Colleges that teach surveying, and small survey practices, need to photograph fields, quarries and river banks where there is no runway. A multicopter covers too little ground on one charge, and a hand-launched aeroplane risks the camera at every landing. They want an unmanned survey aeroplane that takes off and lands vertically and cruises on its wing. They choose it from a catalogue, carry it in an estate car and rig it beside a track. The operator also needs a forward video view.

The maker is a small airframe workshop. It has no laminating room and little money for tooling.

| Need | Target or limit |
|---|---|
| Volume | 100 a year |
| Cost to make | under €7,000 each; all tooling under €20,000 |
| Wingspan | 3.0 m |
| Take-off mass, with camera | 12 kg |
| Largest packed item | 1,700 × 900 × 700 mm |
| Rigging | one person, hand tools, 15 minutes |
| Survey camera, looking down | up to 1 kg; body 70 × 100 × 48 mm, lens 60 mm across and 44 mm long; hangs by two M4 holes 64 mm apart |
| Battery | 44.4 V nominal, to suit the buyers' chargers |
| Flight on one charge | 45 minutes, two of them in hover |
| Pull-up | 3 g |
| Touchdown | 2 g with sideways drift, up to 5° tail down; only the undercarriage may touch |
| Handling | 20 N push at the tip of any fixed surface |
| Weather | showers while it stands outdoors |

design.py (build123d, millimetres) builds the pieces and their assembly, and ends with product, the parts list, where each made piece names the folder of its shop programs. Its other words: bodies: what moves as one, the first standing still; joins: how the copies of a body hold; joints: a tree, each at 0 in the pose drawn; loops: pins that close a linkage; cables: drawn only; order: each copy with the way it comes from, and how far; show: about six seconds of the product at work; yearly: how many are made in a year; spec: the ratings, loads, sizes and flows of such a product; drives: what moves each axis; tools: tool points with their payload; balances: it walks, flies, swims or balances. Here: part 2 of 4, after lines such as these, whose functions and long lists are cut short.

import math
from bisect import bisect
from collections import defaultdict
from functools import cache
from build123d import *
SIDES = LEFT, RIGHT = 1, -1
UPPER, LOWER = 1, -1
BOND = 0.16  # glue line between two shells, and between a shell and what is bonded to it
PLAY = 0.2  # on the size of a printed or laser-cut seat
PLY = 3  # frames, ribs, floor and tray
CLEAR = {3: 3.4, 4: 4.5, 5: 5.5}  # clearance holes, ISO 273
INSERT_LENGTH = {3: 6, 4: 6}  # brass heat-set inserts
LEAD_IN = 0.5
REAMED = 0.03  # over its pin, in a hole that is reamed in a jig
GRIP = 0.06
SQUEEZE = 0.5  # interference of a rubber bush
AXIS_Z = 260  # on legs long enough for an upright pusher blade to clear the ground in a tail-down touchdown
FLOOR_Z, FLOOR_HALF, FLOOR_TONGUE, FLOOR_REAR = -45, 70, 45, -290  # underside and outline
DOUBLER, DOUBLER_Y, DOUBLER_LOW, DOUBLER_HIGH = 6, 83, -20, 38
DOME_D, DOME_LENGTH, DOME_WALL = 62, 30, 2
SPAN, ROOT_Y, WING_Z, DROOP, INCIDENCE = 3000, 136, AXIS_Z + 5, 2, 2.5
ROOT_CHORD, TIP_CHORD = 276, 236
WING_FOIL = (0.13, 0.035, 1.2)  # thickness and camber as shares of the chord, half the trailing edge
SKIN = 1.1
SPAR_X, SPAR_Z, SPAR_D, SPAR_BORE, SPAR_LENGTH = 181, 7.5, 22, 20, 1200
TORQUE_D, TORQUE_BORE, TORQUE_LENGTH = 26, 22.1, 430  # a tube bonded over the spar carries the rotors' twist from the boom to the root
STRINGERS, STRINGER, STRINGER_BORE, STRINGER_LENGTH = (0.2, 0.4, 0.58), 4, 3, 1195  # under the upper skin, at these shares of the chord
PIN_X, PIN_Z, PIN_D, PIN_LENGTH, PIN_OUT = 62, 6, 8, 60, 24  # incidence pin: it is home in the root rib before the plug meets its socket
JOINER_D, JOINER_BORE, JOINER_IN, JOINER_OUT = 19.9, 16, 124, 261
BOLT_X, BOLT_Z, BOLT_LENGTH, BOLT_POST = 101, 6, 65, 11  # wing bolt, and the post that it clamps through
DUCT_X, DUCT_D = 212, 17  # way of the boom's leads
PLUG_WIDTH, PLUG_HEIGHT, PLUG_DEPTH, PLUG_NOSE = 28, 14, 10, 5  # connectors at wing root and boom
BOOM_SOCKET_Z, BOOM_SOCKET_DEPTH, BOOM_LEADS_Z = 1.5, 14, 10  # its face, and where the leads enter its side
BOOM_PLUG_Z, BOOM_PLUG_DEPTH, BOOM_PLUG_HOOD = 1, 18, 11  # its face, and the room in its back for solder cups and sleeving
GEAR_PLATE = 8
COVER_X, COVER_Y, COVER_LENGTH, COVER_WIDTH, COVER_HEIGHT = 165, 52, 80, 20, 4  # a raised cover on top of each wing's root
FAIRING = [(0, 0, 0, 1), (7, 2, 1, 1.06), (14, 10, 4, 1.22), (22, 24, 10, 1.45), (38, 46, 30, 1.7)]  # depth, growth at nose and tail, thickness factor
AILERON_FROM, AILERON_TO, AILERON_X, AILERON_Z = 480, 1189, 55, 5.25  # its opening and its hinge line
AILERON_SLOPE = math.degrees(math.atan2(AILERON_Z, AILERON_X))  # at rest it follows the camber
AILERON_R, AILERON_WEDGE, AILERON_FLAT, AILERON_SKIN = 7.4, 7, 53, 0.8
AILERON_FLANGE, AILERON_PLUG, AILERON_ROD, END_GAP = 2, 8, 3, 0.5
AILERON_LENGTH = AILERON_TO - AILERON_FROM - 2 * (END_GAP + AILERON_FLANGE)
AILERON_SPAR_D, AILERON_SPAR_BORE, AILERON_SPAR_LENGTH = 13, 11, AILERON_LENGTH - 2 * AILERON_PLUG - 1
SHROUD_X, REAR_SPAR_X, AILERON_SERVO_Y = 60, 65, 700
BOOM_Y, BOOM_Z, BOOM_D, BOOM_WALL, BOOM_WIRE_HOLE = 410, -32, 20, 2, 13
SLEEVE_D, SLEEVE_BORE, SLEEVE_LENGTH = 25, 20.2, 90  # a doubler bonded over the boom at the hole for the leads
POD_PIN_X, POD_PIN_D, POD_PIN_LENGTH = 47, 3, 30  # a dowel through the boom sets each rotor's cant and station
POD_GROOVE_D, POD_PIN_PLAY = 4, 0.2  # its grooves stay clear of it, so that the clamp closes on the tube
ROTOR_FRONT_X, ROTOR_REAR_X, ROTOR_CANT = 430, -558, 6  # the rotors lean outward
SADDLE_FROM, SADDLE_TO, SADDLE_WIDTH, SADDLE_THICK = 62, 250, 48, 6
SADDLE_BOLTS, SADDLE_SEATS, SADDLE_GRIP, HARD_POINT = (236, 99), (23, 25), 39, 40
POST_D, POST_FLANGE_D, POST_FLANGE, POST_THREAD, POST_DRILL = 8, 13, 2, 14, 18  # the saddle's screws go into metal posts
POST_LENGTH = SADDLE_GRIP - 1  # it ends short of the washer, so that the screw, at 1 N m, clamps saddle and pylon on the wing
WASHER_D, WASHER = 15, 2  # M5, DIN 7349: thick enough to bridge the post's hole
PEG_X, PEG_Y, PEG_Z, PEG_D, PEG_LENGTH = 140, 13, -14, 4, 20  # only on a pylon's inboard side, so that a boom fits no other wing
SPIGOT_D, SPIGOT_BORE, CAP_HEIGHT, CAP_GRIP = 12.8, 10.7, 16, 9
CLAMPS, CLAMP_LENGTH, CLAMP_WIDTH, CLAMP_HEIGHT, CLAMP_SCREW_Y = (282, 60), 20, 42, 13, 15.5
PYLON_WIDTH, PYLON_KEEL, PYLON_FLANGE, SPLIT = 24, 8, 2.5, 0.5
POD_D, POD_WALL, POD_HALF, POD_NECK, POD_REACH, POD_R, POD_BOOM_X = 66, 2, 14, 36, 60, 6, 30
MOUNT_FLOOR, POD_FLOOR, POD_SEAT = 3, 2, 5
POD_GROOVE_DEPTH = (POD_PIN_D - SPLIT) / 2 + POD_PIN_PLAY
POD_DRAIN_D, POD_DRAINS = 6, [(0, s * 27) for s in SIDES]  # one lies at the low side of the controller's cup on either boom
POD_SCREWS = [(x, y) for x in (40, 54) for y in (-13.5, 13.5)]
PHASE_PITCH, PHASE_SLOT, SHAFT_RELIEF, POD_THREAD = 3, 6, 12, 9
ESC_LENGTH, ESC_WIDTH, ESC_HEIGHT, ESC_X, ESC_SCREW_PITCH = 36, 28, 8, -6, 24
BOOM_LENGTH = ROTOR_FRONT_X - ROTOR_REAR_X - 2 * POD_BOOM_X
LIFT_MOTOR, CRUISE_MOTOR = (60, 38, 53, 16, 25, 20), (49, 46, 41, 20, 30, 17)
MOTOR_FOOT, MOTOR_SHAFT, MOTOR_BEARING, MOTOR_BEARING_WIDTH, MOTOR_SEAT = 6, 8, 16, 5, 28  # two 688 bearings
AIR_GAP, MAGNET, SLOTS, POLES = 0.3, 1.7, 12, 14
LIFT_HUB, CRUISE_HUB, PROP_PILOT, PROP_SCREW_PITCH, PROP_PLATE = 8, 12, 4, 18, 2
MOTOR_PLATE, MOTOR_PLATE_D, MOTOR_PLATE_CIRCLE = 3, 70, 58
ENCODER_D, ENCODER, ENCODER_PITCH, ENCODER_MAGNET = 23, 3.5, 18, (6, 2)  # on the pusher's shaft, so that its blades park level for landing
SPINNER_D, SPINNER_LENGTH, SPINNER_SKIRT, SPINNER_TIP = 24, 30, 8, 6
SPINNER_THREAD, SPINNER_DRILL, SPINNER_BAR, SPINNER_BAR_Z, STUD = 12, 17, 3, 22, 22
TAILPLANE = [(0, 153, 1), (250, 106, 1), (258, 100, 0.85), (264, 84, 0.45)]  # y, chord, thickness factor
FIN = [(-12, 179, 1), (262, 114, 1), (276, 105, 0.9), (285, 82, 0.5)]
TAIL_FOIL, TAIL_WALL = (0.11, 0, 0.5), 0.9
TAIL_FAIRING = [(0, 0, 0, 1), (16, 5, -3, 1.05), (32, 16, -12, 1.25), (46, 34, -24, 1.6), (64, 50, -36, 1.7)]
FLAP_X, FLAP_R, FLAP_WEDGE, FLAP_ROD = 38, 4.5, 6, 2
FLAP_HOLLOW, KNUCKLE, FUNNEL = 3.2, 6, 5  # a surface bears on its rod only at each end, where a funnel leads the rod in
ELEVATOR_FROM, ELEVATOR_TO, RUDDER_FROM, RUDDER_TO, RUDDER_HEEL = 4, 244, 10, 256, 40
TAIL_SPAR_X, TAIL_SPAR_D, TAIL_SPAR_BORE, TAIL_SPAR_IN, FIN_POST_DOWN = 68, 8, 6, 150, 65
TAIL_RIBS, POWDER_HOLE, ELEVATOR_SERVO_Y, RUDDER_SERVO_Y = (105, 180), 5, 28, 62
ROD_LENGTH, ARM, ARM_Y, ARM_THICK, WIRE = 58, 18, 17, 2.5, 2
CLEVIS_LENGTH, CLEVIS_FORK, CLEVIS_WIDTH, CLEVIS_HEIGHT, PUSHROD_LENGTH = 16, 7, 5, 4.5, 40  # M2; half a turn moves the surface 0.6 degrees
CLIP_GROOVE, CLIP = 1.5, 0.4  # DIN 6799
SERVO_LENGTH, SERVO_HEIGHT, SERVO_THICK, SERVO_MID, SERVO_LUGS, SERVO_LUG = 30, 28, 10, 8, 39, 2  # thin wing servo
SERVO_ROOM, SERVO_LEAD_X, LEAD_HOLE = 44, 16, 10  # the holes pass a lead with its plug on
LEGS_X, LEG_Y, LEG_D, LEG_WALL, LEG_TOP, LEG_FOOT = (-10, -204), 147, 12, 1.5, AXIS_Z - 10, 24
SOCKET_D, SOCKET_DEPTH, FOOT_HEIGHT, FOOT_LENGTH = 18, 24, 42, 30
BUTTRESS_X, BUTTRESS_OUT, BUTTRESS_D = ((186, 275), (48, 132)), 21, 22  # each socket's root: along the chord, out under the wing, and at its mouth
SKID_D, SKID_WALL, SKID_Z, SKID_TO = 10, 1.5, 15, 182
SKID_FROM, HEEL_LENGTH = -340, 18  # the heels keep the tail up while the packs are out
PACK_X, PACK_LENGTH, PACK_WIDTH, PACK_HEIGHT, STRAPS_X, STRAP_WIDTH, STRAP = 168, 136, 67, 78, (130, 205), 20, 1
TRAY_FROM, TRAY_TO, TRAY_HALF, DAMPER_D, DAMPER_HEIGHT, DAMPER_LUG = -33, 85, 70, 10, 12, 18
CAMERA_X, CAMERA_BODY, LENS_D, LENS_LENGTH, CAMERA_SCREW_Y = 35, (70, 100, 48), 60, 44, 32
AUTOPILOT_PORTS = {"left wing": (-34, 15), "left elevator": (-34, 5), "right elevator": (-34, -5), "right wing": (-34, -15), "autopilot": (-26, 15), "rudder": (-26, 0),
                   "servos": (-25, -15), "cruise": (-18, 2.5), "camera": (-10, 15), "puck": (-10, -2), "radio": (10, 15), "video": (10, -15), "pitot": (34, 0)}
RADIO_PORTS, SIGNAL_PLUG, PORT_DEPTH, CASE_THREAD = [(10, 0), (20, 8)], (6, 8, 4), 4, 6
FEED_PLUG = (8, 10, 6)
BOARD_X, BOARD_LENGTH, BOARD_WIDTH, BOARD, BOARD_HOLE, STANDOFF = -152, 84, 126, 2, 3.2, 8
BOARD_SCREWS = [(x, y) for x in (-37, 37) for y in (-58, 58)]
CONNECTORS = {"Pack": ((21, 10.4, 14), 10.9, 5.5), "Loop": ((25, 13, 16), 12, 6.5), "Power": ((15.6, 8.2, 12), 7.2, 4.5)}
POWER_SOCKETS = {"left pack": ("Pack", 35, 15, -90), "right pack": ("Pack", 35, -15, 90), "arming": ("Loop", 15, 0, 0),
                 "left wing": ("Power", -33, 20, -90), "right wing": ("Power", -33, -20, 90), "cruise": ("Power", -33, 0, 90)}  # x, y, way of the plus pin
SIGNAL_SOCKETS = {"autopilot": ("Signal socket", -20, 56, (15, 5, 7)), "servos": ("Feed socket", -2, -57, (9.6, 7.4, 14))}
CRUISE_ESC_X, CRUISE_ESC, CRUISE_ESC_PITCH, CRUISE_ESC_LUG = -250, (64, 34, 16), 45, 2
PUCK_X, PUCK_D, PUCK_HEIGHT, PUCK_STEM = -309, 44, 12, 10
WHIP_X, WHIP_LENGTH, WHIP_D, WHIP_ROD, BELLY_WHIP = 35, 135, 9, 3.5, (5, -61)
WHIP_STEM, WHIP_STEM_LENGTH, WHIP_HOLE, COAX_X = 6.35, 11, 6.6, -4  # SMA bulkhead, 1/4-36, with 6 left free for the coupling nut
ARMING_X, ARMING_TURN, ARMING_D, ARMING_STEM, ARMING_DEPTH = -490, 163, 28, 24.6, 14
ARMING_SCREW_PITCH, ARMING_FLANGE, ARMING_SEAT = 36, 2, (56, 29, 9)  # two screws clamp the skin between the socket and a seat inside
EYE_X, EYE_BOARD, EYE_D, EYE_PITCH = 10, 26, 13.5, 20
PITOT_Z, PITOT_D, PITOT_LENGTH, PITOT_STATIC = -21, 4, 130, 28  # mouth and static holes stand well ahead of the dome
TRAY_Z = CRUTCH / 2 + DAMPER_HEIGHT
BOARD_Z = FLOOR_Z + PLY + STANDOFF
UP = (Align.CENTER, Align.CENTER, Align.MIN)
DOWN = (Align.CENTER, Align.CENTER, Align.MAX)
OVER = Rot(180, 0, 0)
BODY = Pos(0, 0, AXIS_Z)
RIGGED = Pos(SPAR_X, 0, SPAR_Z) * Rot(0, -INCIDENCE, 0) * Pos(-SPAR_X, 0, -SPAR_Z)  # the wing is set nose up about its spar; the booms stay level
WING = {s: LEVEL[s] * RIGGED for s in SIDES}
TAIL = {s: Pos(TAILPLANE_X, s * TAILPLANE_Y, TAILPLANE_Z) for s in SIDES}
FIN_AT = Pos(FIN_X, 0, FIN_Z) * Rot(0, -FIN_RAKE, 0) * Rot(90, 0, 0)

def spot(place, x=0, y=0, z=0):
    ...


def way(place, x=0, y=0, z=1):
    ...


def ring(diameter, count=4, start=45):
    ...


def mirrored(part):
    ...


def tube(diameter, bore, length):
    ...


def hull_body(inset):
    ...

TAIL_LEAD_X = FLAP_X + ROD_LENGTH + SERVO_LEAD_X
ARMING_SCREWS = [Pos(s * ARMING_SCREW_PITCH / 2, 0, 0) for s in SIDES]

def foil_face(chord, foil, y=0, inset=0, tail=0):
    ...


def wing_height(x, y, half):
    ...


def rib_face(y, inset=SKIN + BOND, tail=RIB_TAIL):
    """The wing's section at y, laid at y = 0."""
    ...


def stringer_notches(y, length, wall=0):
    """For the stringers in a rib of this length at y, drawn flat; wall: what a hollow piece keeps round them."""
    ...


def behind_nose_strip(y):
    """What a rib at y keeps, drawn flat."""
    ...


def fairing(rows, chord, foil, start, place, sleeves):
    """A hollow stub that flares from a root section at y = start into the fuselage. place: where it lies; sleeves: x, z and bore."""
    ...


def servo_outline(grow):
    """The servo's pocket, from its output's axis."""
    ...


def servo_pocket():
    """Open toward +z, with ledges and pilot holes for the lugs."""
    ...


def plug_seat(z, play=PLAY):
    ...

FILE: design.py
def make_hard_point():
    """Carries the pylon's posts into the torque tube, and holds the boom's socket."""
    wall, tip, far = 2, BOOM_Y + HARD_POINT / 2, 4 * HARD_POINT
    with BuildPart() as room:
        extrude(rib_face(tip, SKIN + BOND + wall, SADDLE_FROM + 2 * wall), amount=HARD_POINT, both=True)
        with Locations((SADDLE_BOLTS[1], 0)):
            Box(POST_D + 2 * wall, far, far, mode=Mode.SUBTRACT)
        with Locations((SPAR_X - TORQUE_D / 2 - wall, 0)):
            Box(TIP_CHORD, far, far, align=(Align.MIN, Align.CENTER, Align.CENTER), mode=Mode.SUBTRACT)
        extrude(Plane.XZ * stringer_notches(BOOM_Y, HARD_POINT, wall), amount=HARD_POINT, both=True, mode=Mode.SUBTRACT)
    with BuildPart() as block:
        extrude(rib_face(tip, tail=SADDLE_FROM), amount=HARD_POINT / 2, both=True)
        extrude(Plane.XZ * behind_nose_strip(tip), amount=HARD_POINT, both=True, mode=Mode.INTERSECT)
        add(room.part, mode=Mode.SUBTRACT)
        with BuildSketch(Plane.XZ):
            add(stringer_notches(BOOM_Y, HARD_POINT))
            with Locations((SPAR_X, SPAR_Z)):
                Circle((TORQUE_D + PLAY) / 2)
            with Locations((DUCT_X, BOOM_LEADS_Z)):
                SlotOverall(DUCT_D, 8)
        extrude(amount=HARD_POINT, both=True, mode=Mode.SUBTRACT)
        with Locations(*((x, 0) for x in SADDLE_BOLTS)):
            Cylinder((POST_D + PLAY) / 2, far, mode=Mode.SUBTRACT)
        with Locations((PEG_X, 0)), GridLocations(0, 2 * PEG_Y, 1, 2):
            Cylinder(PEG_D / 2 + 0.5, far, align=DOWN, mode=Mode.SUBTRACT)
        extrude(plug_seat(BOOM_SOCKET_Z + BOOM_SOCKET_DEPTH), amount=-HARD_POINT, mode=Mode.SUBTRACT)
        extrude(plug_seat(BOOM_SOCKET_Z, 1), amount=-HARD_POINT, mode=Mode.SUBTRACT)
    return block.part


def make_root_cover():
    """Its underside follows the wing's upper skin."""
    skin = wing_height(COVER_X, COVER_Y, UPPER)
    with BuildPart() as cover:
        with BuildSketch(Plane.XY.offset(skin + COVER_HEIGHT)):
            with Locations((COVER_X, 0)):
                RectangleRounded(COVER_WIDTH, COVER_LENGTH, 4)
        extrude(amount=-2 * COVER_HEIGHT)
        fillet(cover.faces().sort_by(Axis.Z)[-1].edges(), 1.5)
        extrude(rib_face(COVER_Y - COVER_LENGTH / 2, -0.03), amount=COVER_LENGTH, both=True, mode=Mode.SUBTRACT)
    return cover.part


def make_servo_frame():
    at = Pos(AILERON_X + ROD_LENGTH, 0, AILERON_Z) * OVER
    with BuildPart() as tray:
        extrude(servo_outline(4).moved(at * Pos(0, 0, -SERVO_THICK / 2 - 2)), amount=2 * ARM, dir=(0, 0, -1))
        extrude(rib_face(AILERON_SERVO_Y), amount=SERVO_ROOM, both=True, mode=Mode.INTERSECT)
        add(servo_pocket().moved(at), mode=Mode.SUBTRACT)
        with Locations(at * Pos(SERVO_LEAD_X, 0, 0)):
            Cylinder(LEAD_HOLE / 2, 2 * SERVO_ROOM, rotation=(90, 0, 0), mode=Mode.SUBTRACT)
    return tray.part


def wedge(radius, angle, flat):
    """A control surface's section in the XZ plane: a round nose about the hinge, and two flats that run back from it."""
    c, s = math.cos(math.radians(angle)), math.sin(math.radians(angle))
    nose, tail = (-radius * s, radius * c), (-radius * s - flat * c, radius * c - flat * s)
    with BuildSketch(Plane.XZ) as section:
        with BuildLine():
            ThreePointArc(nose, (radius, 0), (nose[0], -nose[1]))
            Polyline(nose, tail, (tail[0], -tail[1]), (nose[0], -nose[1]))
        make_face()
    return section.sketch


def make_aileron():
    """One sheet, bent hot round its nose and bonded at the trailing edge."""
    c, s = math.cos(math.radians(AILERON_WEDGE)), math.sin(math.radians(AILERON_WEDGE))
    with BuildPart() as skin:
        with BuildSketch(Plane.XZ):
            with BuildLine():
                ends = []
                for r in (AILERON_R, AILERON_R - AILERON_SKIN):
                    ThreePointArc((-r * s, r * c), (r, 0), (-r * s, -r * c))
                    ends.append([(-r * s - AILERON_FLAT * c, r * c - AILERON_FLAT * s), (-r * s, r * c)])
                for half in (UPPER, LOWER):
                    Polyline(*((x, half * z) for x, z in ends[0][::-1] + ends[1]))
            make_face()
        extrude(amount=AILERON_LENGTH / 2, both=True)
    return skin.part


def make_aileron_end():
    with BuildPart() as end:
        extrude(wedge(AILERON_R, AILERON_WEDGE, AILERON_FLAT), amount=AILERON_FLANGE, dir=(0, -1, 0))
        extrude(wedge(AILERON_R - AILERON_SKIN - 0.1, AILERON_WEDGE, AILERON_FLAT - 12), amount=AILERON_PLUG, dir=(0, 1, 0))
        with Locations(Pos(0, AILERON_PLUG, 0) * Rot(-90, 0, 0)):
            CounterSinkHole((AILERON_ROD + REAMED) / 2, AILERON_SPAR_BORE / 2, 2 * AILERON_PLUG, 80)  # a funnel as wide as the spar's bore leads the rod in
    return end.part


def horn(radius, angle):
    """Its foot lies on the surface's flat, and its eye stands over the hinge."""
    flat = Rot(0, -angle, 0) * Pos(0, 0, radius + 0.1)
    front, rear = spot(flat, -4, 0, 1), spot(flat, -22, 0, 1)
    with BuildPart() as lever:
        with BuildSketch(Plane.XZ):
            with Locations((0, ARM)):
                Circle(3.5)
            Polygon((rear.X, rear.Z), (front.X, front.Z), (2.4, ARM - 2.4), (-2, ARM + 2.8), align=None)
            with Locations((0, ARM)):
                Circle((WIRE + REAMED) / 2, mode=Mode.SUBTRACT)
        extrude(amount=ARM_THICK / 2, both=True)
        with Locations(flat * Pos(-13, 0, 0)):
            Box(22, 9, 1.5, align=UP)
    return lever.part


def make_aileron_horn():
    return horn(AILERON_R, AILERON_WEDGE - AILERON_SLOPE)


def make_tail_horn():
    return horn(FLAP_R, FLAP_WEDGE)


@cache
def make_left_wing_fairing():
    sleeves = [(SPAR_X, SPAR_Z, JOINER_D + PLAY), (BOLT_X, BOLT_Z, CLEAR[5]), (PIN_X, PIN_Z, PIN_D + PLAY)]
    with BuildPart() as stub:
        add(fairing(FAIRING, ROOT_CHORD, WING_FOIL, -GEAR_PLATE, WING[LEFT], sleeves))
        with BuildSketch(Plane.XZ):
            with Locations((DUCT_X, SPAR_Z)):
                RectangleRounded(PLUG_WIDTH + PLAY, PLUG_HEIGHT + PLAY, 2)
        extrude(amount=GEAR_PLATE + PLUG_DEPTH, mode=Mode.SUBTRACT)
        with BuildSketch(Plane.XZ.offset(GEAR_PLATE)):
            with Locations((BOLT_X, BOLT_Z)):
                Circle(BOLT_POST / 2)
                Circle(CLEAR[5] / 2, mode=Mode.SUBTRACT)
        extrude(amount=ROOT_Y / 2)
        with Locations(WING[LEFT].inverse() * Pos(0, DOUBLER_Y + DOUBLER / 2, AXIS_Z)):
            Box(SPAN, ROOT_Y, AXIS_Z, align=(Align.CENTER, Align.MAX, Align.CENTER), mode=Mode.SUBTRACT)  # the post ends on the doubler
    return stub.part


def make_right_wing_fairing():
    return mirrored(make_left_wing_fairing())


# ---------------------------------------------------------------- undercarriage

@cache
def make_left_gear_plate():
    """Lies between fairing and wing root, on the joiner and the incidence pin. Each leg's socket grows out of a buttress that bears under the wing."""
    sockets = [WING[LEFT].inverse() * Pos(x, LEG_Y, LEG_TOP) for x in LEGS_X]
    with BuildPart() as plate:
        for socket, (rear, front) in zip(sockets, BUTTRESS_X):
            with BuildSketch() as root:
                with Locations(((rear + front) / 2, (BUTTRESS_OUT - GEAR_PLATE) / 2)):
                    Rectangle(front - rear, BUTTRESS_OUT + GEAR_PLATE)
            with BuildSketch(Plane(socket).offset(-SOCKET_DEPTH)) as mouth:
                Rectangle(BUTTRESS_D, BUTTRESS_D)
            loft()
        extrude(foil_face(ROOT_CHORD, WING_FOIL, inset=-2 * PLAY), amount=2 * BUTTRESS_OUT, dir=(0, 1, 0), mode=Mode.SUBTRACT)
        extrude(foil_face(ROOT_CHORD, WING_FOIL), amount=GEAR_PLATE, dir=(0, -1, 0))
        for socket in sockets:
            with Locations(socket * Pos(0, 0, -SOCKET_DEPTH) * OVER):
                CounterSinkHole((LEG_D + PLAY) / 2, LEG_D / 2 + LEAD_IN, SOCKET_DEPTH, 90)
        with BuildSketch(Plane.XZ):
            with Locations((SPAR_X, SPAR_Z)):
                Circle(JOINER_D / 2 + PLAY)
            with Locations((PIN_X, PIN_Z)):
                Circle((PIN_D + PLAY) / 2)
            with Locations((BOLT_X, BOLT_Z)):
                Circle(CLEAR[5] / 2)
            with Locations((DUCT_X, SPAR_Z)):
                RectangleRounded(PLUG_WIDTH, PLUG_HEIGHT, 2)
            with Locations((148, 9)):
                SlotOverall(30, 18)
        extrude(amount=GEAR_PLATE, mode=Mode.SUBTRACT)
    return plate.part


def make_right_gear_plate():
    return mirrored(make_left_gear_plate())


def make_leg():
    return tube(LEG_D, LEG_D - 2 * LEG_WALL, LEG_TOP - LEG_FOOT)


def make_skid():
    return tube(SKID_D, SKID_D - 2 * SKID_WALL, SKID_TO - SKID_FROM)


def make_foot():
    with BuildPart() as foot:
        Cylinder(SOCKET_D / 2, FOOT_HEIGHT, align=UP)
        fillet(foot.edges().filter_by(GeomType.CIRCLE).sort_by(Axis.Z)[0], 4)
        with Locations((0, 0, SKID_Z)):
            Cylinder(SKID_D / 2 + 3, FOOT_LENGTH, rotation=(0, 90, 0))
            Cylinder((SKID_D + PLAY) / 2, FOOT_LENGTH, rotation=(0, 90, 0), mode=Mode.SUBTRACT)
        with Locations((0, 0, FOOT_HEIGHT)):
            CounterSinkHole((LEG_D + PLAY) / 2, LEG_D / 2 + LEAD_IN, FOOT_HEIGHT - LEG_FOOT, 90)
    return foot.part


def make_skid_heel():
    """Caps the skid's rear end, and stands on the floor."""
    with BuildPart() as heel:
        with BuildSketch(Plane.YZ.offset(-2)):
            with Locations((0, (SKID_Z + SKID_D / 2 + 2) / 2)):
                SlotOverall(SKID_Z + SKID_D / 2 + 2, SKID_D + 4, rotation=90)
        extrude(amount=HEEL_LENGTH)
        chamfer(heel.faces().sort_by(Axis.X)[0].edges(), 1)
        with Locations(Pos(HEEL_LENGTH - 2, 0, SKID_Z) * Rot(0, 90, 0)):
            CounterSinkHole((SKID_D + PLAY) / 2, SKID_D / 2 + LEAD_IN, HEEL_LENGTH - 2, 90)
    return heel.part


# ---------------------------------------------------------------- booms

SADDLE_HEADS = [Pos(x, 0, z) for x, z in zip(SADDLE_BOLTS, SADDLE_SEATS)]


def make_saddle():
    with BuildPart() as saddle:
        with BuildSketch(Plane.XY):
            with Locations(((SADDLE_FROM + SADDLE_TO) / 2, 0)):
                RectangleRounded(SADDLE_TO - SADDLE_FROM, SADDLE_WIDTH, 12)
        extrude(amount=SADDLE_WIDTH)
        extrude(rib_face(BOOM_Y, -SADDLE_THICK), amount=SADDLE_WIDTH, both=True, mode=Mode.INTERSECT)
        with Locations(*SADDLE_HEADS):
            Cylinder(WASHER_D / 2 + 1.5, SADDLE_THICK, align=DOWN)
            Cylinder(WASHER_D / 2 + 0.25, 2 * SADDLE_THICK, align=UP, mode=Mode.SUBTRACT)
            Cylinder(POST_D / 2 + PLAY, SADDLE_WIDTH, mode=Mode.SUBTRACT)
        extrude(rib_face(BOOM_Y - SADDLE_WIDTH / 2, -0.03), amount=SADDLE_WIDTH, both=True, mode=Mode.SUBTRACT)
    return saddle.part


def make_pylon():
    """The lower saddle: it follows the wing's underside and cradles the boom. Its spigot clocks the boom and lines the hole for the leads."""
    front, rear = CLAMPS
    with BuildPart() as spigot:
        with Locations((DUCT_X, 0, BOOM_Z)):
            Cylinder(SPIGOT_D / 2, SLEEVE_D / 2 + 1, align=UP)
            Cylinder(BOOM_D / 2 - BOOM_WALL - 0.5, BOOM_D, rotation=(0, 90, 0), mode=Mode.SUBTRACT)
    with BuildPart() as pylon:
        with BuildSketch(Plane.XY):
            with Locations(((SADDLE_FROM + SADDLE_TO) / 2, 0)):
                RectangleRounded(SADDLE_TO - SADDLE_FROM, SADDLE_WIDTH, 12)
        extrude(amount=BOOM_Z)
        extrude(rib_face(BOOM_Y, -PYLON_FLANGE).moved(RIGGED), amount=SADDLE_WIDTH, both=True, mode=Mode.INTERSECT)
        with BuildSketch(Plane.XZ):
            Polygon((rear, BOOM_Z + PYLON_KEEL), (front, BOOM_Z + PYLON_KEEL), (front, BOOM_Z + CLAMP_HEIGHT), (SADDLE_TO, 0), (rear, 0), align=None)
        extrude(amount=PYLON_WIDTH / 2, both=True)
        with BuildSketch(Plane.XY.offset(BOOM_Z + SPLIT / 2)):
            with Locations(*((x, 0) for x in CLAMPS)):
                RectangleRounded(CLAMP_LENGTH, CLAMP_WIDTH, 5)
        extrude(amount=CLAMP_HEIGHT)
        with Locations(RIGGED * Pos(PEG_X, 0, PEG_Z - 2)), GridLocations(0, 2 * PEG_Y, 1, 2):
            Cylinder(PEG_D / 2 + 2.5, PEG_LENGTH, align=UP)
            with Locations((0, 0, 2)):
                Cylinder((PEG_D + PLAY) / 2, PEG_LENGTH, align=UP, mode=Mode.SUBTRACT)
        with BuildSketch(Plane.XY.offset(BOOM_Z + SLEEVE_D / 2 + 2)):
            with Locations(((SADDLE_BOLTS[1] + DUCT_X) / 2, 0)):
                RectangleRounded(DUCT_X - SADDLE_BOLTS[1] - PLUG_WIDTH - 8, 2 * PEG_Y - PEG_D - 5, 4)  # lightening
        extrude(amount=-BOOM_Z, mode=Mode.SUBTRACT)
        extrude(rib_face(BOOM_Y - SADDLE_WIDTH / 2, -PLAY).moved(RIGGED), amount=SADDLE_WIDTH, both=True, mode=Mode.SUBTRACT)
        with Locations((0, 0, BOOM_Z)):
            Cylinder(BOOM_D / 2, 4 * front, rotation=(0, 90, 0), mode=Mode.SUBTRACT)
        with Locations((DUCT_X, 0, BOOM_Z)):
            Cylinder(SLEEVE_D / 2 + 0.5, SLEEVE_LENGTH + 2, rotation=(0, 90, 0), mode=Mode.SUBTRACT)
        with Locations(*(RIGGED * head * Pos(0, 0, -SADDLE_GRIP) for head in SADDLE_HEADS)):
            Cylinder((POST_FLANGE_D + PLAY) / 2, BOOM_D, align=DOWN, mode=Mode.SUBTRACT)
            Cylinder((POST_D + PLAY) / 2, SADDLE_GRIP, align=UP, mode=Mode.SUBTRACT)
        extrude(plug_seat(BOOM_PLUG_Z - BOOM_PLUG_DEPTH).moved(RIGGED), amount=BOOM_D, mode=Mode.SUBTRACT)
        add(spigot.part)
        with Locations((DUCT_X, 0)):
            Cylinder(SPIGOT_BORE / 2, -2 * BOOM_Z, mode=Mode.SUBTRACT)
        with Locations(*((x, s * CLAMP_SCREW_Y, BOOM_Z) for x in CLAMPS for s in SIDES)):
            Cylinder(2.5, INSERT_LENGTH[4] + 4, align=UP, mode=Mode.SUBTRACT)
    return pylon.part


def make_pylon_post():
    """Bonded in the pylon, it stands through the wing into the saddle, and its flange draws the pylon up. Built from the top of its flange."""
    with BuildPart() as post:
        Cylinder(POST_D / 2, POST_LENGTH, align=UP)
        chamfer(post.edges().filter_by(GeomType.CIRCLE).sort_by(Axis.Z)[-1], LEAD_IN)
        Cylinder(POST_FLANGE_D / 2, POST_FLANGE, align=DOWN)
        with Locations((0, 0, POST_LENGTH)):
            Hole(2.5, POST_THREAD)  # M5
            Hole(2.1, POST_DRILL)
    return post.part


def make_boom_cap():
    with BuildPart() as cap:
        with BuildSketch(Plane.XY.offset(-SPLIT / 2)):
            RectangleRounded(CLAMP_LENGTH, CLAMP_WIDTH, 5)
        extrude(amount=-CAP_HEIGHT)
        chamfer(cap.faces().sort_by(Axis.Z)[0].edges(), 1)
        Cylinder(BOOM_D / 2, 2 * CLAMP_LENGTH, rotation=(0, 90, 0), mode=Mode.SUBTRACT)
        with Locations(Pos(0, 0, -SPLIT / 2 - CAP_HEIGHT) * OVER), GridLocations(0, 2 * CLAMP_SCREW_Y, 1, 2):
            CounterBoreHole(CLEAR[4] / 2, 3.8, CAP_HEIGHT - CAP_GRIP)
    return cap.part


BOOM_HOLE_AT = DUCT_X - ROOT_CHORD - ROTOR_REAR_X - POD_BOOM_X  # from the rear end
# The boom is the same from either end, so the right one is the left one turned round.
BOOM_PINS = [Pos(x, 0, 0) * Rot(DROOP - ROTOR_CANT - 90, 0, 0) for x in (POD_PIN_X - POD_BOOM_X, BOOM_LENGTH - POD_PIN_X + POD_BOOM_X)]


def make_boom():
    with BuildPart() as boom:
        with BuildSketch(Plane.YZ):
            Circle(BOOM_D / 2)
            Circle(BOOM_D / 2 - BOOM_WALL, mode=Mode.SUBTRACT)
        extrude(amount=BOOM_LENGTH)
        with Locations((BOOM_HOLE_AT, 0, 0)):
            Cylinder(BOOM_WIRE_HOLE / 2, BOOM_D, align=UP, mode=Mode.SUBTRACT)
        with Locations(*BOOM_PINS):
            Cylinder((POD_PIN_D + REAMED) / 2, 2 * BOOM_D, mode=Mode.SUBTRACT)
    return boom.part


def make_boom_sleeve():
    with BuildPart() as sleeve:
        with BuildSketch(Plane.YZ):
            Circle(SLEEVE_D / 2)
            Circle(SLEEVE_BORE / 2, mode=Mode.SUBTRACT)
        extrude(amount=SLEEVE_LENGTH)
        chamfer(sleeve.edges().filter_by(GeomType.CIRCLE).sort_by(SortBy.RADIUS)[:2], LEAD_IN)
        with Locations((SLEEVE_LENGTH / 2, 0, 0)):
            Cylinder(BOOM_WIRE_HOLE / 2, SLEEVE_D, align=UP, mode=Mode.SUBTRACT)
    return sleeve.part


def pod_outline():
    with BuildSketch() as outline:
        Circle(POD_D / 2)
        Rectangle(POD_REACH, POD_NECK, align=(Align.MIN, Align.CENTER))
        fillet(outline.vertices().filter_by(lambda v: v.X > 0 and abs(v.Y) > 1), POD_R)
    return outline.sketch


@cache
def pod_half(floor):
    """Half of the clamp on a boom's end, from its split face: a cup under the motor, a neck round the tube and a groove for the boom's dowel."""
    with BuildPart() as half:
        extrude(pod_outline(), amount=POD_HALF)
        chamfer(half.faces().sort_by(Axis.Z)[-1].outer_wire().edges(), 1)
        Cylinder(POD_D / 2 - POD_WALL, POD_HALF - floor, align=UP, mode=Mode.SUBTRACT)
        with Locations((0, 0, -SPLIT / 2)):
            Cylinder(BOOM_D / 2, POD_REACH, rotation=(0, 90, 0), align=UP, mode=Mode.SUBTRACT)
        with Locations((POD_PIN_X, 0, POD_GROOVE_DEPTH - POD_GROOVE_D / 2)):
            Cylinder(POD_GROOVE_D / 2, POD_D, rotation=(90, 0, 0), mode=Mode.SUBTRACT)
    return half.part


def make_motor_mount():
    with BuildPart() as mount:
        add(pod_half(MOUNT_FLOOR))
        with BuildSketch():
            Circle(SHAFT_RELIEF / 2)
            with Locations(*ring(LIFT_MOTOR[4])):
                Circle(CLEAR[3] / 2)
            with Locations(*POD_SCREWS):
                Circle(1.25)
            with Locations((-LIFT_MOTOR[5], 0)):
                SlotCenterToCenter(2 * PHASE_PITCH, PHASE_SLOT, rotation=90)
        extrude(amount=POD_HALF, mode=Mode.SUBTRACT)
        with Locations(*POD_SCREWS):
            Cylinder(1.5, POD_THREAD, align=UP, mode=Mode.SUBTRACT)  # M3
    return mount.part


def make_motor_pod():
    with BuildPart() as pod:
        add(pod_half(POD_FLOOR))
        with Locations((0, 0, POD_HALF)):
            with Locations(*POD_SCREWS):
                CounterBoreHole(CLEAR[3] / 2, 3, POD_SEAT)
            with Locations((ESC_X, 0)), GridLocations(ESC_SCREW_PITCH, 0, 2, 1):
                Hole(CLEAR[3] / 2)
            with Locations(*POD_DRAINS):
                Hole(POD_DRAIN_D / 2)
    return pod.part


def make_propeller_plate():
    with BuildPart() as plate:
        with BuildSketch():
            Circle(MOTOR_SEAT / 2)
            with GridLocations(0, PROP_SCREW_PITCH, 1, 2):
                Circle(CLEAR[3] / 2, mode=Mode.SUBTRACT)
        extrude(amount=PROP_PLATE)
    return plate.part


def make_motor_plate():
    with BuildPart() as plate:
        with BuildSketch():
            Circle(MOTOR_PLATE_D / 2)
            Circle(SHAFT_RELIEF / 2, mode=Mode.SUBTRACT)
            with Locations(*ring(CRUISE_MOTOR[4]), *ring(MOTOR_PLATE_CIRCLE)):
                Circle(CLEAR[3] / 2, mode=Mode.SUBTRACT)
            with PolarLocations(CRUISE_MOTOR[5], 4):
                SlotCenterToCenter(2 * PHASE_PITCH, PHASE_SLOT, rotation=90, mode=Mode.SUBTRACT)  # cooling air, and the motor's leads
            with GridLocations(0, ENCODER_PITCH, 1, 2):
                Circle(1, mode=Mode.SUBTRACT)  # M2
        extrude(amount=MOTOR_PLATE)
    return plate.part


def make_spinner():
    r, tip = SPINNER_D / 2, (SPINNER_TIP / 2, SPINNER_LENGTH)
    with BuildPart() as nut:
        with BuildSketch(Plane.XZ):
            with BuildLine():
                Polyline((0, SPINNER_LENGTH), (0, 0), (r, 0), (r, SPINNER_SKIRT))
                TangentArc((r, SPINNER_SKIRT), tip, tangent=(0, 1))
                Line(tip, (0, SPINNER_LENGTH))
            make_face()
        revolve(axis=Axis.Z)
        Cylinder(4, SPINNER_THREAD, align=UP, mode=Mode.SUBTRACT)  # M8
        Cylinder(3.4, SPINNER_DRILL, align=UP, mode=Mode.SUBTRACT)
        with Locations((0, 0, SPINNER_BAR_Z)):
            Cylinder(SPINNER_BAR / 2, SPINNER_D, rotation=(90, 0, 0), mode=Mode.SUBTRACT)  # for a tommy bar
    return nut.part


# ---------------------------------------------------------------- tail

def stabiliser(rows, flap_from, flap_to, servo_y, face):
    """A hollow fixed surface with a spar sleeve, ribs, a cove for its flap, and a servo pocket in the face toward face * z."""
    root, outer = rows[0], rows[1]
    chord = lambda y: root[1] + (outer[1] - root[1]) * (y - root[0]) / (outer[0] - root[0])
    section = lambda y, length, factor: foil_face(length, (TAIL_FOIL[0] * factor, *TAIL_FOIL[1:]), y)
    servo = Pos(FLAP_X + ROD_LENGTH, servo_y, 0) * Rot(0 if face > 0 else 180, 0, 0)
    with BuildPart() as room:
        loft([foil_face(chord(y), TAIL_FOIL, y, TAIL_WALL, FLAP_X + FLAP_R + 2) for y in (2, outer[0] - 1)], ruled=True)
        with Locations((TAIL_SPAR_X, 0, 0)):
            Box(TAIL_SPAR_D + 2.4, 2 * TAIL_SPAR_IN + 4, SERVO_ROOM, mode=Mode.SUBTRACT)
        extrude(servo_outline(1.5).moved(servo), amount=ARM, both=True, mode=Mode.SUBTRACT)
        with Locations(*((0, y, 0) for y in TAIL_RIBS)):
            Box(2 * root[1] + 10, TAIL_WALL, SERVO_ROOM, mode=Mode.SUBTRACT)
    with BuildPart() as surface:
        loft([section(*row) for row in rows[:2]], ruled=True)
        loft([section(*row) for row in rows[1:]])
        add(room.part, mode=Mode.SUBTRACT)
        add(servo_pocket().moved(servo), mode=Mode.SUBTRACT)
        with BuildSketch(Plane.XZ.offset(-flap_from)):
            with Locations((FLAP_X, 0)):
                Circle(FLAP_R + END_GAP)
            Rectangle(2 * (FLAP_X + FLAP_R - 1), SERVO_ROOM)
        extrude(amount=flap_from - flap_to, mode=Mode.SUBTRACT)
        bores = [(FLAP_X, FLAP_ROD + REAMED, root[0], flap_from), (FLAP_X, FLAP_ROD + REAMED, flap_to, flap_to + KNUCKLE), (FLAP_X, FLAP_ROD + 1, flap_to + KNUCKLE, rows[-1][0]),
                 (TAIL_SPAR_X, TAIL_SPAR_D + PLAY, root[0], TAIL_SPAR_IN + 1), (TAIL_LEAD_X, LEAD_HOLE, root[0], servo_y),
                 (TAIL_SPAR_X - 14, POWDER_HOLE, root[0], TAIL_RIBS[-1] + 2), (TAIL_SPAR_X + 14, POWDER_HOLE, TAIL_RIBS[0] - 2, TAIL_RIBS[-1] + 2)]
        for x, d, start, end in bores:
            with BuildSketch(Plane.XZ.offset(-start)):
                with Locations((x, 0)):
                    Circle(d / 2)
            extrude(amount=start - end, mode=Mode.SUBTRACT)
    return surface.part


@cache
def make_left_tailplane():
    return stabiliser(TAILPLANE, ELEVATOR_FROM, ELEVATOR_TO, ELEVATOR_SERVO_Y, 1)


def make_right_tailplane():
    return mirrored(make_left_tailplane())

def make_fin():
    with BuildPart() as fin:
        add(stabiliser(FIN, RUDDER_FROM, RUDDER_TO, RUDDER_SERVO_Y, -1))
        Box(2 * (FLAP_X - FLAP_R), 4 * RUDDER_FROM, SERVO_ROOM, mode=Mode.SUBTRACT)
        add(hull_body(-BOND).moved(FIN_AT.inverse() * BODY), mode=Mode.SUBTRACT)
    return fin.part


def flap(length, heel=0):
    """A hollow control surface with a short knuckle at each end; heel: how far its trailing edge is cut back at the -y end."""
    between = length / 2 - KNUCKLE - FUNNEL
    with BuildPart() as surface:
        extrude(wedge(FLAP_R, FLAP_WEDGE, FLAP_X - 0.5), amount=length / 2, both=True)
        with BuildSketch(Plane.XZ):
            Polygon((-3.5, -3.15), (-3.5, 3.15), (-28, 0.6), (-28, -0.6), align=None)
        extrude(amount=length, both=True, mode=Mode.SUBTRACT)
        with BuildSketch(Plane.XZ):
            with Locations((-FLAP_HOLLOW / 2, 0)):
                SlotCenterToCenter(FLAP_HOLLOW, 2 * FLAP_HOLLOW - 0.4)
        extrude(amount=between, both=True, mode=Mode.SUBTRACT)
        with Locations(*(Pos(0, end * between, 0) * Rot(-90 * end, 0, 0) for end in SIDES)):
            Cone(FLAP_HOLLOW - 0.3, FLAP_ROD / 2, FUNNEL, align=UP, mode=Mode.SUBTRACT)
        Cylinder((FLAP_ROD + REAMED) / 2, length, rotation=(90, 0, 0), mode=Mode.SUBTRACT)
        if heel:
            with BuildSketch():
                Polygon((-FLAP_X - 1, -length / 2), (-FLAP_R - 1, -length / 2), (-FLAP_X - 1, heel - length / 2), align=None)
            extrude(amount=2 * FLAP_R, both=True, mode=Mode.SUBTRACT)
    return surface.part


ELEVATOR_LENGTH, RUDDER_LENGTH = ELEVATOR_TO - ELEVATOR_FROM - 2 * END_GAP, RUDDER_TO - RUDDER_FROM - 2 * END_GAP


def make_elevator():
    return flap(ELEVATOR_LENGTH)


def make_rudder():
    return flap(RUDDER_LENGTH, RUDDER_HEEL)


@cache
def make_left_tail_fairing():
    return fairing(TAIL_FAIRING, TAILPLANE[0][1], TAIL_FOIL, 0, TAIL[LEFT], [(TAIL_SPAR_X, 0, TAIL_SPAR_D + PLAY), (TAIL_LEAD_X, 0, LEAD_HOLE)])


def make_right_tail_fairing():
    return mirrored(make_left_tail_fairing())


def make_power_board():
    with BuildPart() as board:
        with BuildSketch():
            Rectangle(BOARD_LENGTH, BOARD_WIDTH)
            with Locations(*BOARD_SCREWS):
                Circle(BOARD_HOLE / 2, mode=Mode.SUBTRACT)
            for kind, x, y, turn in POWER_SOCKETS.values():
                _, pitch, pin = CONNECTORS[kind]
                with Locations(Pos(x, y) * Rot(0, 0, turn)), GridLocations(pitch, 0, 2, 1):
                    Circle(pin / 2, mode=Mode.SUBTRACT)
        extrude(amount=BOARD)
    return board.part


# ---------------------------------------------------------------- bought parts

def screw(d, length, head, height, key, domed=False):
    with BuildPart() as part:
        Cylinder(head / 2, height, align=UP)
        fillet(part.edges().filter_by(GeomType.CIRCLE).sort_by(Axis.Z)[-1], height * (0.8 if domed else 0.1))
        Cylinder(d / 2, length, align=DOWN)
        with BuildSketch(Plane.XY.offset(height)):
            RegularPolygon(key / 2, 6, major_radius=False)
        extrude(amount=-height * 0.6, mode=Mode.SUBTRACT)
    return part.part


def button_screw(d, length):  # ISO 7380
    return screw(d, length, 1.9 * d, 0.55 * d, {3: 2, 4: 2.5, 5: 3}[d], domed=True)


def cap_screw(d, length):  # ISO 4762
    return screw(d, length, {2: 3.8, 3: 5.5, 4: 7}[d], d, {2: 1.5, 3: 2.5, 4: 3}[d])


def make_tapping_screw():  # 2.2 x 6.5
    with BuildPart() as part:
        with BuildSketch(Plane.XZ):
            Polygon((0, -6.5), (0.2, -6.5), (1.1, -4.7), (1.1, 0), (2.1, 0), (2.1, 1.1), (1.4, 1.8), (0, 1.8), align=None)
        revolve(axis=Axis.Z)
        with Locations((0, 0, 1.8)), PolarLocations(0, 2, angular_range=180):
            Box(2.2, 0.5, 2, mode=Mode.SUBTRACT)
    return part.part


def make_wing_bolt():
    with BuildPart() as bolt:
        Cylinder(2.5, BOLT_LENGTH, align=DOWN)
        Cylinder(5, 5, align=UP)
        with Locations((0, 0, 5)):
            Cylinder(8, 5, align=UP)
    return bolt.part


def insert(d):
    with BuildPart() as bush:
        Cylinder((d + 1) / 2, INSERT_LENGTH[d], align=DOWN)
        Hole(d / 2)
    return bush.part


def nut(d, flats, height):
    with BuildPart() as part:
        with BuildSketch():
            RegularPolygon(flats / 2, 6, major_radius=False)
        extrude(amount=height)
        Hole(d / 2)
    return part.part


def dowel(d, length, lead=0.1):
    """A pin, or a hinge rod; lead: its ends' chamfer, as a share of d."""
    with BuildPart() as pin:
        Cylinder(d / 2, length, align=UP)
        chamfer(pin.edges().filter_by(GeomType.CIRCLE), lead * d)
    return pin.part


def make_stringer():
    with BuildPart() as stock:
        with BuildSketch():
            Rectangle(STRINGER, STRINGER)
            Circle(STRINGER_BORE / 2, mode=Mode.SUBTRACT)
        extrude(amount=STRINGER_LENGTH)
    return stock.part


def make_pushrod():
    with BuildPart() as rod:
        Cylinder(WIRE / 2, PUSHROD_LENGTH, align=DOWN)  # M2
    return rod.part


def make_clevis():
    """Its pin lies along y, and its thread runs along z."""
    with BuildPart() as fork:
        with BuildSketch(Plane.XZ):
            Circle(CLEVIS_HEIGHT / 2)
            Rectangle(CLEVIS_HEIGHT, CLEVIS_FORK + 2, align=(Align.CENTER, Align.MIN))
            Circle(WIRE / 2, mode=Mode.SUBTRACT)
        extrude(amount=CLEVIS_WIDTH / 2, both=True)
        Box(2 * CLEVIS_HEIGHT, ARM_THICK + PLAY, 2 * CLEVIS_FORK, mode=Mode.SUBTRACT)
        with Locations((0, 0, CLEVIS_LENGTH)):
            Cylinder(2, CLEVIS_LENGTH - CLEVIS_FORK - 1, align=DOWN)
            Hole(WIRE / 2, CLEVIS_LENGTH - CLEVIS_FORK)  # M2
    return fork.part


def make_clevis_pin():
    with BuildPart() as pin:
        Cylinder(2, 0.8, align=UP)
        Cylinder(WIRE / 2, CLEVIS_WIDTH + 1.3, align=DOWN)
        with BuildSketch(Plane.XY.offset(-CLEVIS_WIDTH - 0.05)):
            Circle(WIRE)
            Circle(CLIP_GROOVE / 2, mode=Mode.SUBTRACT)
        extrude(amount=-CLIP - 0.05, mode=Mode.SUBTRACT)
    return pin.part


def make_clevis_clip():
    with BuildPart() as clip:
        with BuildSketch():
            Circle(2)
            Circle(CLIP_GROOVE / 2, mode=Mode.SUBTRACT)
            Rectangle(2, 1.3, align=(Align.MIN, Align.CENTER), mode=Mode.SUBTRACT)
        extrude(amount=CLIP)
    return clip.part


def make_encoder():
    with BuildPart() as encoder:
        with BuildSketch():
            Circle(ENCODER_D / 2)
            with GridLocations(0, ENCODER_PITCH, 1, 2):
                Circle(1.2, mode=Mode.SUBTRACT)
        extrude(amount=ENCODER)
    return encoder.part


def make_lead_bush():
    with BuildPart() as bush:
        with BuildSketch():
            SlotCenterToCenter(2 * PHASE_PITCH, PHASE_SLOT + 2, rotation=90)
        extrude(amount=1)
        with BuildSketch():
            SlotCenterToCenter(2 * PHASE_PITCH, PHASE_SLOT + SQUEEZE, rotation=90)
        extrude(amount=-MOUNT_FLOOR)
        with BuildSketch():
            SlotCenterToCenter(2 * PHASE_PITCH, PHASE_SLOT - 2, rotation=90)
        extrude(amount=MOUNT_FLOOR, both=True, mode=Mode.SUBTRACT)
    return bush.part


def make_damper():
    with BuildPart() as bobbin:
        Cylinder(DAMPER_D / 2, DAMPER_HEIGHT, align=UP)
        with Locations(OVER, Pos(0, 0, DAMPER_HEIGHT)):
            Hole(1.5, 5.6)
    return bobbin.part


def bearing_places(motor):
    return 1.5, motor[1] - 8.5 - MOTOR_BEARING_WIDTH


def motor_base(motor):
    bell, _, _, _, bolts, leads = motor
    low, high = bearing_places(motor)
    with BuildPart() as base:
        with BuildSketch():
            Circle(bell / 2 - 2)
            with Locations(*ring(bolts)):
                Circle(1.5, mode=Mode.SUBTRACT)  # M3
            with PolarLocations(leads, 4):
                SlotOverall(12, 5, rotation=90, mode=Mode.SUBTRACT)
        extrude(amount=MOTOR_FOOT)
        Cylinder(MOTOR_BEARING / 2 + 2, high + MOTOR_BEARING_WIDTH, align=UP)
        with Locations(OVER):
            CounterBoreHole(MOTOR_BEARING / 2 - 1.5, MOTOR_BEARING / 2, low + MOTOR_BEARING_WIDTH)
        with Locations((0, 0, high)):
            Cylinder(MOTOR_BEARING / 2, MOTOR_BEARING_WIDTH, align=UP, mode=Mode.SUBTRACT)
    return base.part


COIL_END = 3  # the windings stand so far beyond the stack
COIL_Z = MOTOR_FOOT + 2
SHAFT_END = 0.5  # above the base's underside


def motor_stator(motor):
    _, _, diameter, stack, _, _ = motor
    bore, r = MOTOR_BEARING / 2 + 2, diameter / 2
    with BuildPart() as stator:
        with BuildSketch(Plane.XY.offset(COIL_Z + COIL_END)):
            Circle(r)
            Circle(bore, mode=Mode.SUBTRACT)
        extrude(amount=stack)
        with BuildSketch(Plane.XY.offset(COIL_Z)):
            Circle(r - 1.5)
            Circle(bore + 2.5, mode=Mode.SUBTRACT)
        extrude(amount=stack + 2 * COIL_END)
        with BuildSketch():
            with PolarLocations(bore + 2, SLOTS, 180 / SLOTS):
                Rectangle(r, 1.5, align=(Align.MIN, Align.CENTER))
        extrude(amount=3 * stack, mode=Mode.SUBTRACT)
    return stator.part


def motor_bell(motor, stud):
    """With its magnets and shaft; a stud for a nut, or else a pilot and two tapped holes."""
    diameter, height, stator, stack, _, _ = motor
    low, high = bearing_places(motor)
    iron = stator / 2 + AIR_GAP + MAGNET
    with BuildPart() as bell:
        with Locations((0, 0, MOTOR_FOOT + 1)):
            Cylinder(diameter / 2, height - MOTOR_FOOT - 3, align=UP)
        chamfer(bell.edges().filter_by(GeomType.CIRCLE).sort_by(Axis.Z)[-1], 2)
        Cylinder(iron, height - 5, align=UP, mode=Mode.SUBTRACT)
        with BuildSketch(Plane.XY.offset(COIL_Z + COIL_END)):
            Circle(iron)
            Circle(iron - MAGNET, mode=Mode.SUBTRACT)
            with PolarLocations(iron, POLES):
                Rectangle(3 * MAGNET, 2, mode=Mode.SUBTRACT)
        extrude(amount=stack)
        with BuildSketch(Plane.XY.offset(height)):
            with PolarLocations((MOTOR_SEAT + stator) / 4, 6):
                SlotOverall(14, (stator - MOTOR_SEAT) / 2 - 2, rotation=90)  # cooling air
        extrude(amount=-6, mode=Mode.SUBTRACT)
        with Locations((0, 0, height)):
            Cylinder(MOTOR_SEAT / 2 - 2, 8, align=DOWN)
            Cylinder(MOTOR_SEAT / 2, 3, align=DOWN)
            Cylinder(MOTOR_SHAFT / 2 + 1, height - high - MOTOR_BEARING_WIDTH - 0.05, align=DOWN)
            Cylinder(MOTOR_SHAFT / 2 - 0.02, height - SHAFT_END, align=DOWN)
            if stud:
                Cylinder(4, STUD, align=UP)  # M8
            else:
                Cylinder(PROP_PILOT / 2 - 0.02, 5, align=UP)
                with GridLocations(0, PROP_SCREW_PITCH, 1, 2):
                    Hole(1.5, 7)  # M3
        with Locations((0, 0, low - 0.05)):
            Cylinder(MOTOR_SHAFT / 2 + 1, 0.8, align=DOWN)  # circlip
    return bell.part


def propeller(blade, hub, bore):
    """Turns anticlockwise seen from +z, and pulls that way."""
    with BuildPart() as one:
        loft([foil_face(chord, (thick, 0.04, 0.3)).moved(Pos(r, 0, 0) * Rot(0, 0, 90) * Rot(0, -angle, 0) * Pos(-0.55 * chord, 0, -0.03 * chord)) for r, chord, angle, thick in blade])
    with BuildPart() as prop:
        Cylinder(MOTOR_SEAT / 2, hub)
        with PolarLocations(0, 2):
            add(one.part)
        Cylinder(bore / 2, 2 * hub, mode=Mode.SUBTRACT)
        if bore == PROP_PILOT:
            with GridLocations(0, PROP_SCREW_PITCH, 1, 2):
                Cylinder(1.6, 2 * hub, mode=Mode.SUBTRACT)
    return prop.part


def case(size, radius=2, tapped=(), d=3, ports=()):
    """A bought unit's case, standing on z = 0, with tapped holes in its underside and sockets in its top."""
    with BuildPart() as unit:
        with BuildSketch():
            RectangleRounded(size[0], size[1], radius)
        extrude(amount=size[2])
        chamfer(unit.faces().sort_by(Axis.Z)[-1].edges(), min(radius / 2, 2))
        for x, y in tapped:
            with Locations(Pos(x, y, 0) * OVER):
                Hole(d / 2, CASE_THREAD)
        if ports:
            with BuildSketch(Plane.XY.offset(size[2])):
                for place in ports:
                    length, width, _ = FEED_PLUG if place == AUTOPILOT_PORTS["servos"] else SIGNAL_PLUG
                    with Locations(place):
                        RectangleRounded(length - 2, width - 2, 1)
            extrude(amount=-PORT_DEPTH, mode=Mode.SUBTRACT)
    return unit.part


ESC_HOLES = [(s * ESC_SCREW_PITCH / 2, 0) for s in SIDES]
CRUISE_ESC_HOLES = [(0, s * CRUISE_ESC_PITCH / 2) for s in SIDES]
CAMERA_HOLES = [(0, s * CAMERA_SCREW_Y) for s in SIDES]


def make_cruise_controller():
    with BuildPart() as unit:
        add(case(CRUISE_ESC))
        with BuildSketch():
            SlotCenterToCenter(CRUISE_ESC_PITCH, 10, rotation=90)
            with Locations(*CRUISE_ESC_HOLES):
                Circle(CLEAR[3] / 2, mode=Mode.SUBTRACT)
        extrude(amount=CRUISE_ESC_LUG)
        with Locations((-4, 0, CRUISE_ESC[2])), GridLocations(0, 4, 1, 7):
            Box(32, 2, 10, mode=Mode.SUBTRACT)  # fins
    return unit.part


def make_survey_camera():
    """Hangs by its top face; z points down the lens."""
    with BuildPart() as camera:
        add(case(CAMERA_BODY, 6, CAMERA_HOLES, 4))
        with Locations((0, 0, CAMERA_BODY[2])):
            Cylinder(LENS_D / 2, LENS_LENGTH, align=UP)
        with Locations((0, 0, CAMERA_BODY[2] + LENS_LENGTH)):
            Hole(LENS_D / 2 - 6, 4)
    return camera.part


def make_nose_camera():
    with BuildPart() as camera:
        with BuildSketch():
            RectangleRounded(EYE_BOARD, EYE_BOARD, 3)
            with GridLocations(0, EYE_PITCH, 1, 2):
                Circle(1.2, mode=Mode.SUBTRACT)
        extrude(amount=-BOARD)
        Cylinder(EYE_D / 2, DOME_LENGTH - EYE_X, align=UP)
        fillet(camera.edges().filter_by(GeomType.CIRCLE).sort_by(Axis.Z)[-1], 1.5)
    return camera.part


PITOT_SENSOR = (8, 14, 12)


def make_pitot():
    with BuildPart() as probe:
        Box(*PITOT_SENSOR, align=DOWN)
        Cylinder(PITOT_D / 2, PITOT_LENGTH, align=UP)
        fillet(probe.edges().filter_by(GeomType.CIRCLE).sort_by(Axis.Z)[-1], 1)
        Cylinder(0.75, PITOT_LENGTH, align=UP, mode=Mode.SUBTRACT)
        with Locations((0, 0, PITOT_LENGTH - PITOT_STATIC)), PolarLocations(PITOT_D / 2, 4):
            Cylinder(0.4, 1.4, rotation=(0, 90, 0), mode=Mode.SUBTRACT)  # static holes, into the outer passage; that is not drawn
    return probe.part


STEM_LENGTH = 8  # of the puck, inside the skin


def make_puck():
    with BuildPart() as puck:
        Cylinder(PUCK_D / 2, PUCK_HEIGHT, align=UP)
        fillet(puck.edges().filter_by(GeomType.CIRCLE).sort_by(Axis.Z)[-1], 7)
        Cylinder(PUCK_STEM / 2, STEM_LENGTH, align=DOWN)
    return puck.part


def make_whip():
    with BuildPart() as whip:
        with BuildSketch(Plane.XZ):
            Polygon((0, -WHIP_STEM_LENGTH), (WHIP_STEM / 2, -WHIP_STEM_LENGTH), (WHIP_STEM / 2, 0), (WHIP_D / 2, 0), (WHIP_D / 2, 15), (WHIP_ROD / 2, 28),
                    (WHIP_ROD / 2, WHIP_LENGTH), (0, WHIP_LENGTH), align=None)
        revolve(axis=Axis.Z)
    return whip.part


def socket(size, depth, wall=1, lead=0):
    with BuildPart() as body:
        with BuildSketch():
            RectangleRounded(size[0], size[1], 2)
        extrude(amount=size[2])
        with BuildSketch(Plane.XY.offset(size[2])):
            RectangleRounded(size[0] - 2 * wall, size[1] - 2 * wall, 1)
        extrude(amount=-depth, mode=Mode.SUBTRACT)
        if lead:
            chamfer(body.faces().sort_by(Axis.Z)[-1].inner_wires()[0].edges(), lead)
    return body.part


def plug(size, nose, wall=1 - GRIP / 2, lead=0, hood=0):
    with BuildPart() as body:
        with BuildSketch():
            RectangleRounded(size[0], size[1], 2)
        extrude(amount=size[2])
        with BuildSketch():
            RectangleRounded(size[0] - 2 * wall, size[1] - 2 * wall, 1)
        extrude(amount=-nose)
        if lead:
            chamfer(body.faces().sort_by(Axis.Z)[0].edges(), lead)
        if hood:
            with BuildSketch(Plane.XY.offset(size[2])):
                RectangleRounded(size[0] - 2, size[1] - 2, 1)
            extrude(amount=-hood, mode=Mode.SUBTRACT)
    return body.part


WING_PLUG = (PLUG_WIDTH, PLUG_HEIGHT, PLUG_DEPTH)
BOOM_SOCKET, BOOM_PLUG = (PLUG_WIDTH, PLUG_HEIGHT, BOOM_SOCKET_DEPTH), (PLUG_WIDTH, PLUG_HEIGHT, BOOM_PLUG_DEPTH)
FLOAT = 0.8  # lead-in of the connectors that mate blind, and how far their sockets' inserts float; the inserts are not drawn apart
KEY = (23, 12, 8)  # grip of the arming key


def make_arming_socket():
    with BuildPart() as body:
        with BuildSketch():
            Ellipse(ARMING_SCREW_PITCH / 2 + 5, ARMING_D / 2)
            with Locations(*ARMING_SCREWS):
                Circle(CLEAR[3] / 2, mode=Mode.SUBTRACT)
        extrude(amount=ARMING_FLANGE)
        Cylinder(ARMING_STEM / 2, ARMING_DEPTH, align=DOWN)
        with BuildSketch(Plane.XY.offset(ARMING_FLANGE)):
            RectangleRounded(KEY[0] - 2, KEY[1] - 2, 1)
        extrude(amount=-8, mode=Mode.SUBTRACT)
    return body.part


def make_strap():
    inside = (2 * PACK_WIDTH + 2, PLY + PACK_HEIGHT)
    with BuildPart() as strap:
        with BuildSketch(Plane.YZ):
            RectangleRounded(inside[0] + 2 * STRAP, inside[1] + 2 * STRAP, STRAP)
            Rectangle(*inside, mode=Mode.SUBTRACT)
        extrude(amount=STRAP_WIDTH / 2, both=True)
    return strap.part


SERVO_PORT = Pos(SERVO_LEAD_X, SERVO_HEIGHT / 2, 0) * Rot(-90, 0, 0) * Rot(0, 0, 90)  # its lead unplugs here, beside the arm


def make_servo_case():
    with BuildPart() as servo:
        with BuildSketch(Plane.XY.offset(-SERVO_LUG / 2)):
            with Locations((SERVO_MID, 0)):
                RectangleRounded(SERVO_LUGS + 7, 8, 2)
                with GridLocations(SERVO_LUGS, 0, 2, 1):
                    Circle(1.2, mode=Mode.SUBTRACT)
        extrude(amount=SERVO_LUG)
        with Locations((SERVO_MID, 0, 0)):
            Box(SERVO_LENGTH, SERVO_HEIGHT, SERVO_THICK)
        with BuildSketch(Plane.XZ.offset(-SERVO_HEIGHT / 2)):
            Circle(2.55)
        extrude(amount=8, mode=Mode.SUBTRACT)
        with BuildSketch(Plane(SERVO_PORT)):
            RectangleRounded(SIGNAL_PLUG[0] - 2, SIGNAL_PLUG[1] - 2, 1)
        extrude(amount=-PORT_DEPTH, mode=Mode.SUBTRACT)
    return servo.part


def make_servo_arm():
    with BuildPart() as output:
        with BuildSketch(Plane.XZ.offset(-ARM_Y)):
            Circle(4)
            Polygon((-3.5, 0), (3.5, 0), (2.5, ARM), (-2.5, ARM), align=None)
            with Locations((0, ARM)):
                Circle(2.5)
                Circle((WIRE + REAMED) / 2, mode=Mode.SUBTRACT)
        extrude(amount=ARM_THICK / 2, both=True)
        with BuildSketch(Plane.XZ.offset(-ARM_Y)):
            Circle(2.5)
        extrude(amount=ARM_Y - SERVO_HEIGHT / 2 + 7.9)
    return output.part


# ---------------------------------------------------------------- where each copy goes, what holds it, and in which order

PLACES, BODIES = defaultdict(list), defaultdict(list, airframe=[])
JOINS, JOINTS, LOOPS, DRIVES, ORDER = [], [], [], [], []
ABOVE, BELOW = (0, 0, 1), (0, 0, -1)
ALONG_X, ALONG_Y, STANDING = Rot(0, 90, 0), Rot(-90, 0, 0), Rot(90, 0, 0)
NAMES = {LEFT: "left", RIGHT: "right"}


def numbers(vector):
    return [round(v, 4) for v in vector]


def copy(piece, place, body=None, **joins):
    """Lists one more copy of a piece, with its joins (glue=[...], press=[...]), and gives its name."""
    PLACES[piece].append(place)
    name = f"{piece}-{len(PLACES[piece])}"
    if body:
        BODIES[body].append(name)
    JOINS.extend([name, other, how] for how, others in joins.items() for other in others)
    return name


def put(steps, names, come=ABOVE, travel=150):
    steps.append({"put": names if isinstance(names, list) else [names], "from": numbers(come), "travel": travel})
    return names


def fit(steps, piece, place, travel=30, body=None, **joins):
    """A copy that goes in along its own z."""
    return put(steps, copy(piece, place, body, **joins), way(place), travel)


def fasten(steps, piece, places, travel=25, body=None, **joins):
    # machine screws and the spinner go in with thread-locker, which is not listed as a join
    return put(steps, [copy(piece, place, body, **joins) for place in places], way(places[0]), travel)


def group(name, steps):
    ORDER.append({"group": name, "steps": steps})
    return "@" + name


def hinge(name, on, place, axis, span=None):
    JOINTS.append({"name": name, "type": "hinge", "on": on, "moves": name, "at": numbers(place.position), "axis": numbers(axis), **({"range": [-span, span]} if span else {})})


def outboard(side):
    """Turns a piece's z along the span, toward the tip."""
    return Rot(-90 * side, 0, 0)


def linkage(steps, name, place, hand, horn_piece, surface, span):
    """Servo, horn and pushrod of one control surface. hand: which way along y the arm lies, which is toward the root."""
    servo, axis, flip = place * Pos(ROD_LENGTH, 0, 0), way(place, 0, 1, 0), Rot(90 - 90 * hand, 0, 0)
    aside = []
    motor = put(aside, [copy("Servo", servo * flip), copy("Servo arm", servo * Rot(0, 0, 90 - 90 * hand), f"{name} servo")])
    fit(aside, "Servo plug", servo * flip * SERVO_PORT, 10, press=motor[:1])
    put(steps, group(f"{name} servo", aside), way(place), 30)
    fasten(steps, "Tapping screw", [servo * Pos(SERVO_MID + s * SERVO_LUGS / 2, 0, SERVO_LUG / 2) for s in SIDES])
    fit(steps, horn_piece, place * Pos(0, hand * ARM_Y, 0), body=name, glue=[surface])
    rod_at, body, aside = place * Pos(0, hand * ARM_Y, ARM), f"{name} rod", []
    eyes = [rod_at * ALONG_X, rod_at * Pos(ROD_LENGTH, 0, 0) * Rot(0, -90, 0)]
    put(aside, copy("Pushrod", eyes[1] * Pos(0, 0, (ROD_LENGTH + PUSHROD_LENGTH) / 2), body))
    for eye in eyes:
        put(aside, copy("Nut M2", eye * Pos(0, 0, CLEVIS_LENGTH), body), -way(eye), 15)
        put(aside, copy("Clevis", eye, body), -way(eye), 15)
    put(steps, group(f"{name} pushrod", aside), way(place), 20)
    heads = [rod_at * Pos(x, -hand * CLEVIS_WIDTH / 2, 0) * Rot(90 * hand, 0, 0) for x in (0, ROD_LENGTH)]
    pins = fasten(steps, "Clevis pin", heads, 8, body)
    put(steps, [copy("Clevis clip", head * Pos(0, 0, -CLEVIS_WIDTH - 0.07 - CLIP) * Rot(0, 0, -90 * hand), body, snap=[pin]) for head, pin in zip(heads, pins)], way(place), 6)
    hinge(name, "airframe", place, axis, span)
    hinge(f"{name} servo", "airframe", servo, axis)
    hinge(f"{name} rod", f"{name} servo", rod_at * Pos(ROD_LENGTH, 0, 0), axis)
    LOOPS.append({"between": [f"{name} rod", name], "at": numbers(rod_at.position), "axis": numbers(axis)})
    DRIVES.append({"joint": name, "by": motor, "rated": 0.25, "peak": 0.75, "speed": 500, "brake": False})


def outrunner(kind, motor, name, place, angle, rated, peak, rpm):
    parts = [copy(f"{kind} motor base", place), copy(f"{kind} motor stator", place), copy(f"{kind} motor bell", place * Rot(0, 0, angle), name),
             *(copy(f"{kind} motor bearing", place * Pos(0, 0, z)) for z in bearing_places(motor))]
    hinge(name, "airframe", place, way(place))
    DRIVES.append({"joint": name, "by": parts[1:3], "rated": rated, "peak": peak, "speed": rpm * 6, "brake": False})
    return parts


FLOOR_AT, BOARD_AT, TRAY_AT = BODY * Pos(0, 0, FLOOR_Z), BODY * Pos(BOARD_X, 0, BOARD_Z), BODY * Pos(0, 0, TRAY_Z)
SOCKET_AT = {name: BOARD_AT * Pos(x, y, BOARD) * Rot(0, 0, turn) for name, (_, x, y, turn) in POWER_SOCKETS.items()}
SIGNAL_AT = {name: BOARD_AT * Pos(x, y, BOARD) for name, (_, x, y, _) in SIGNAL_SOCKETS.items()}
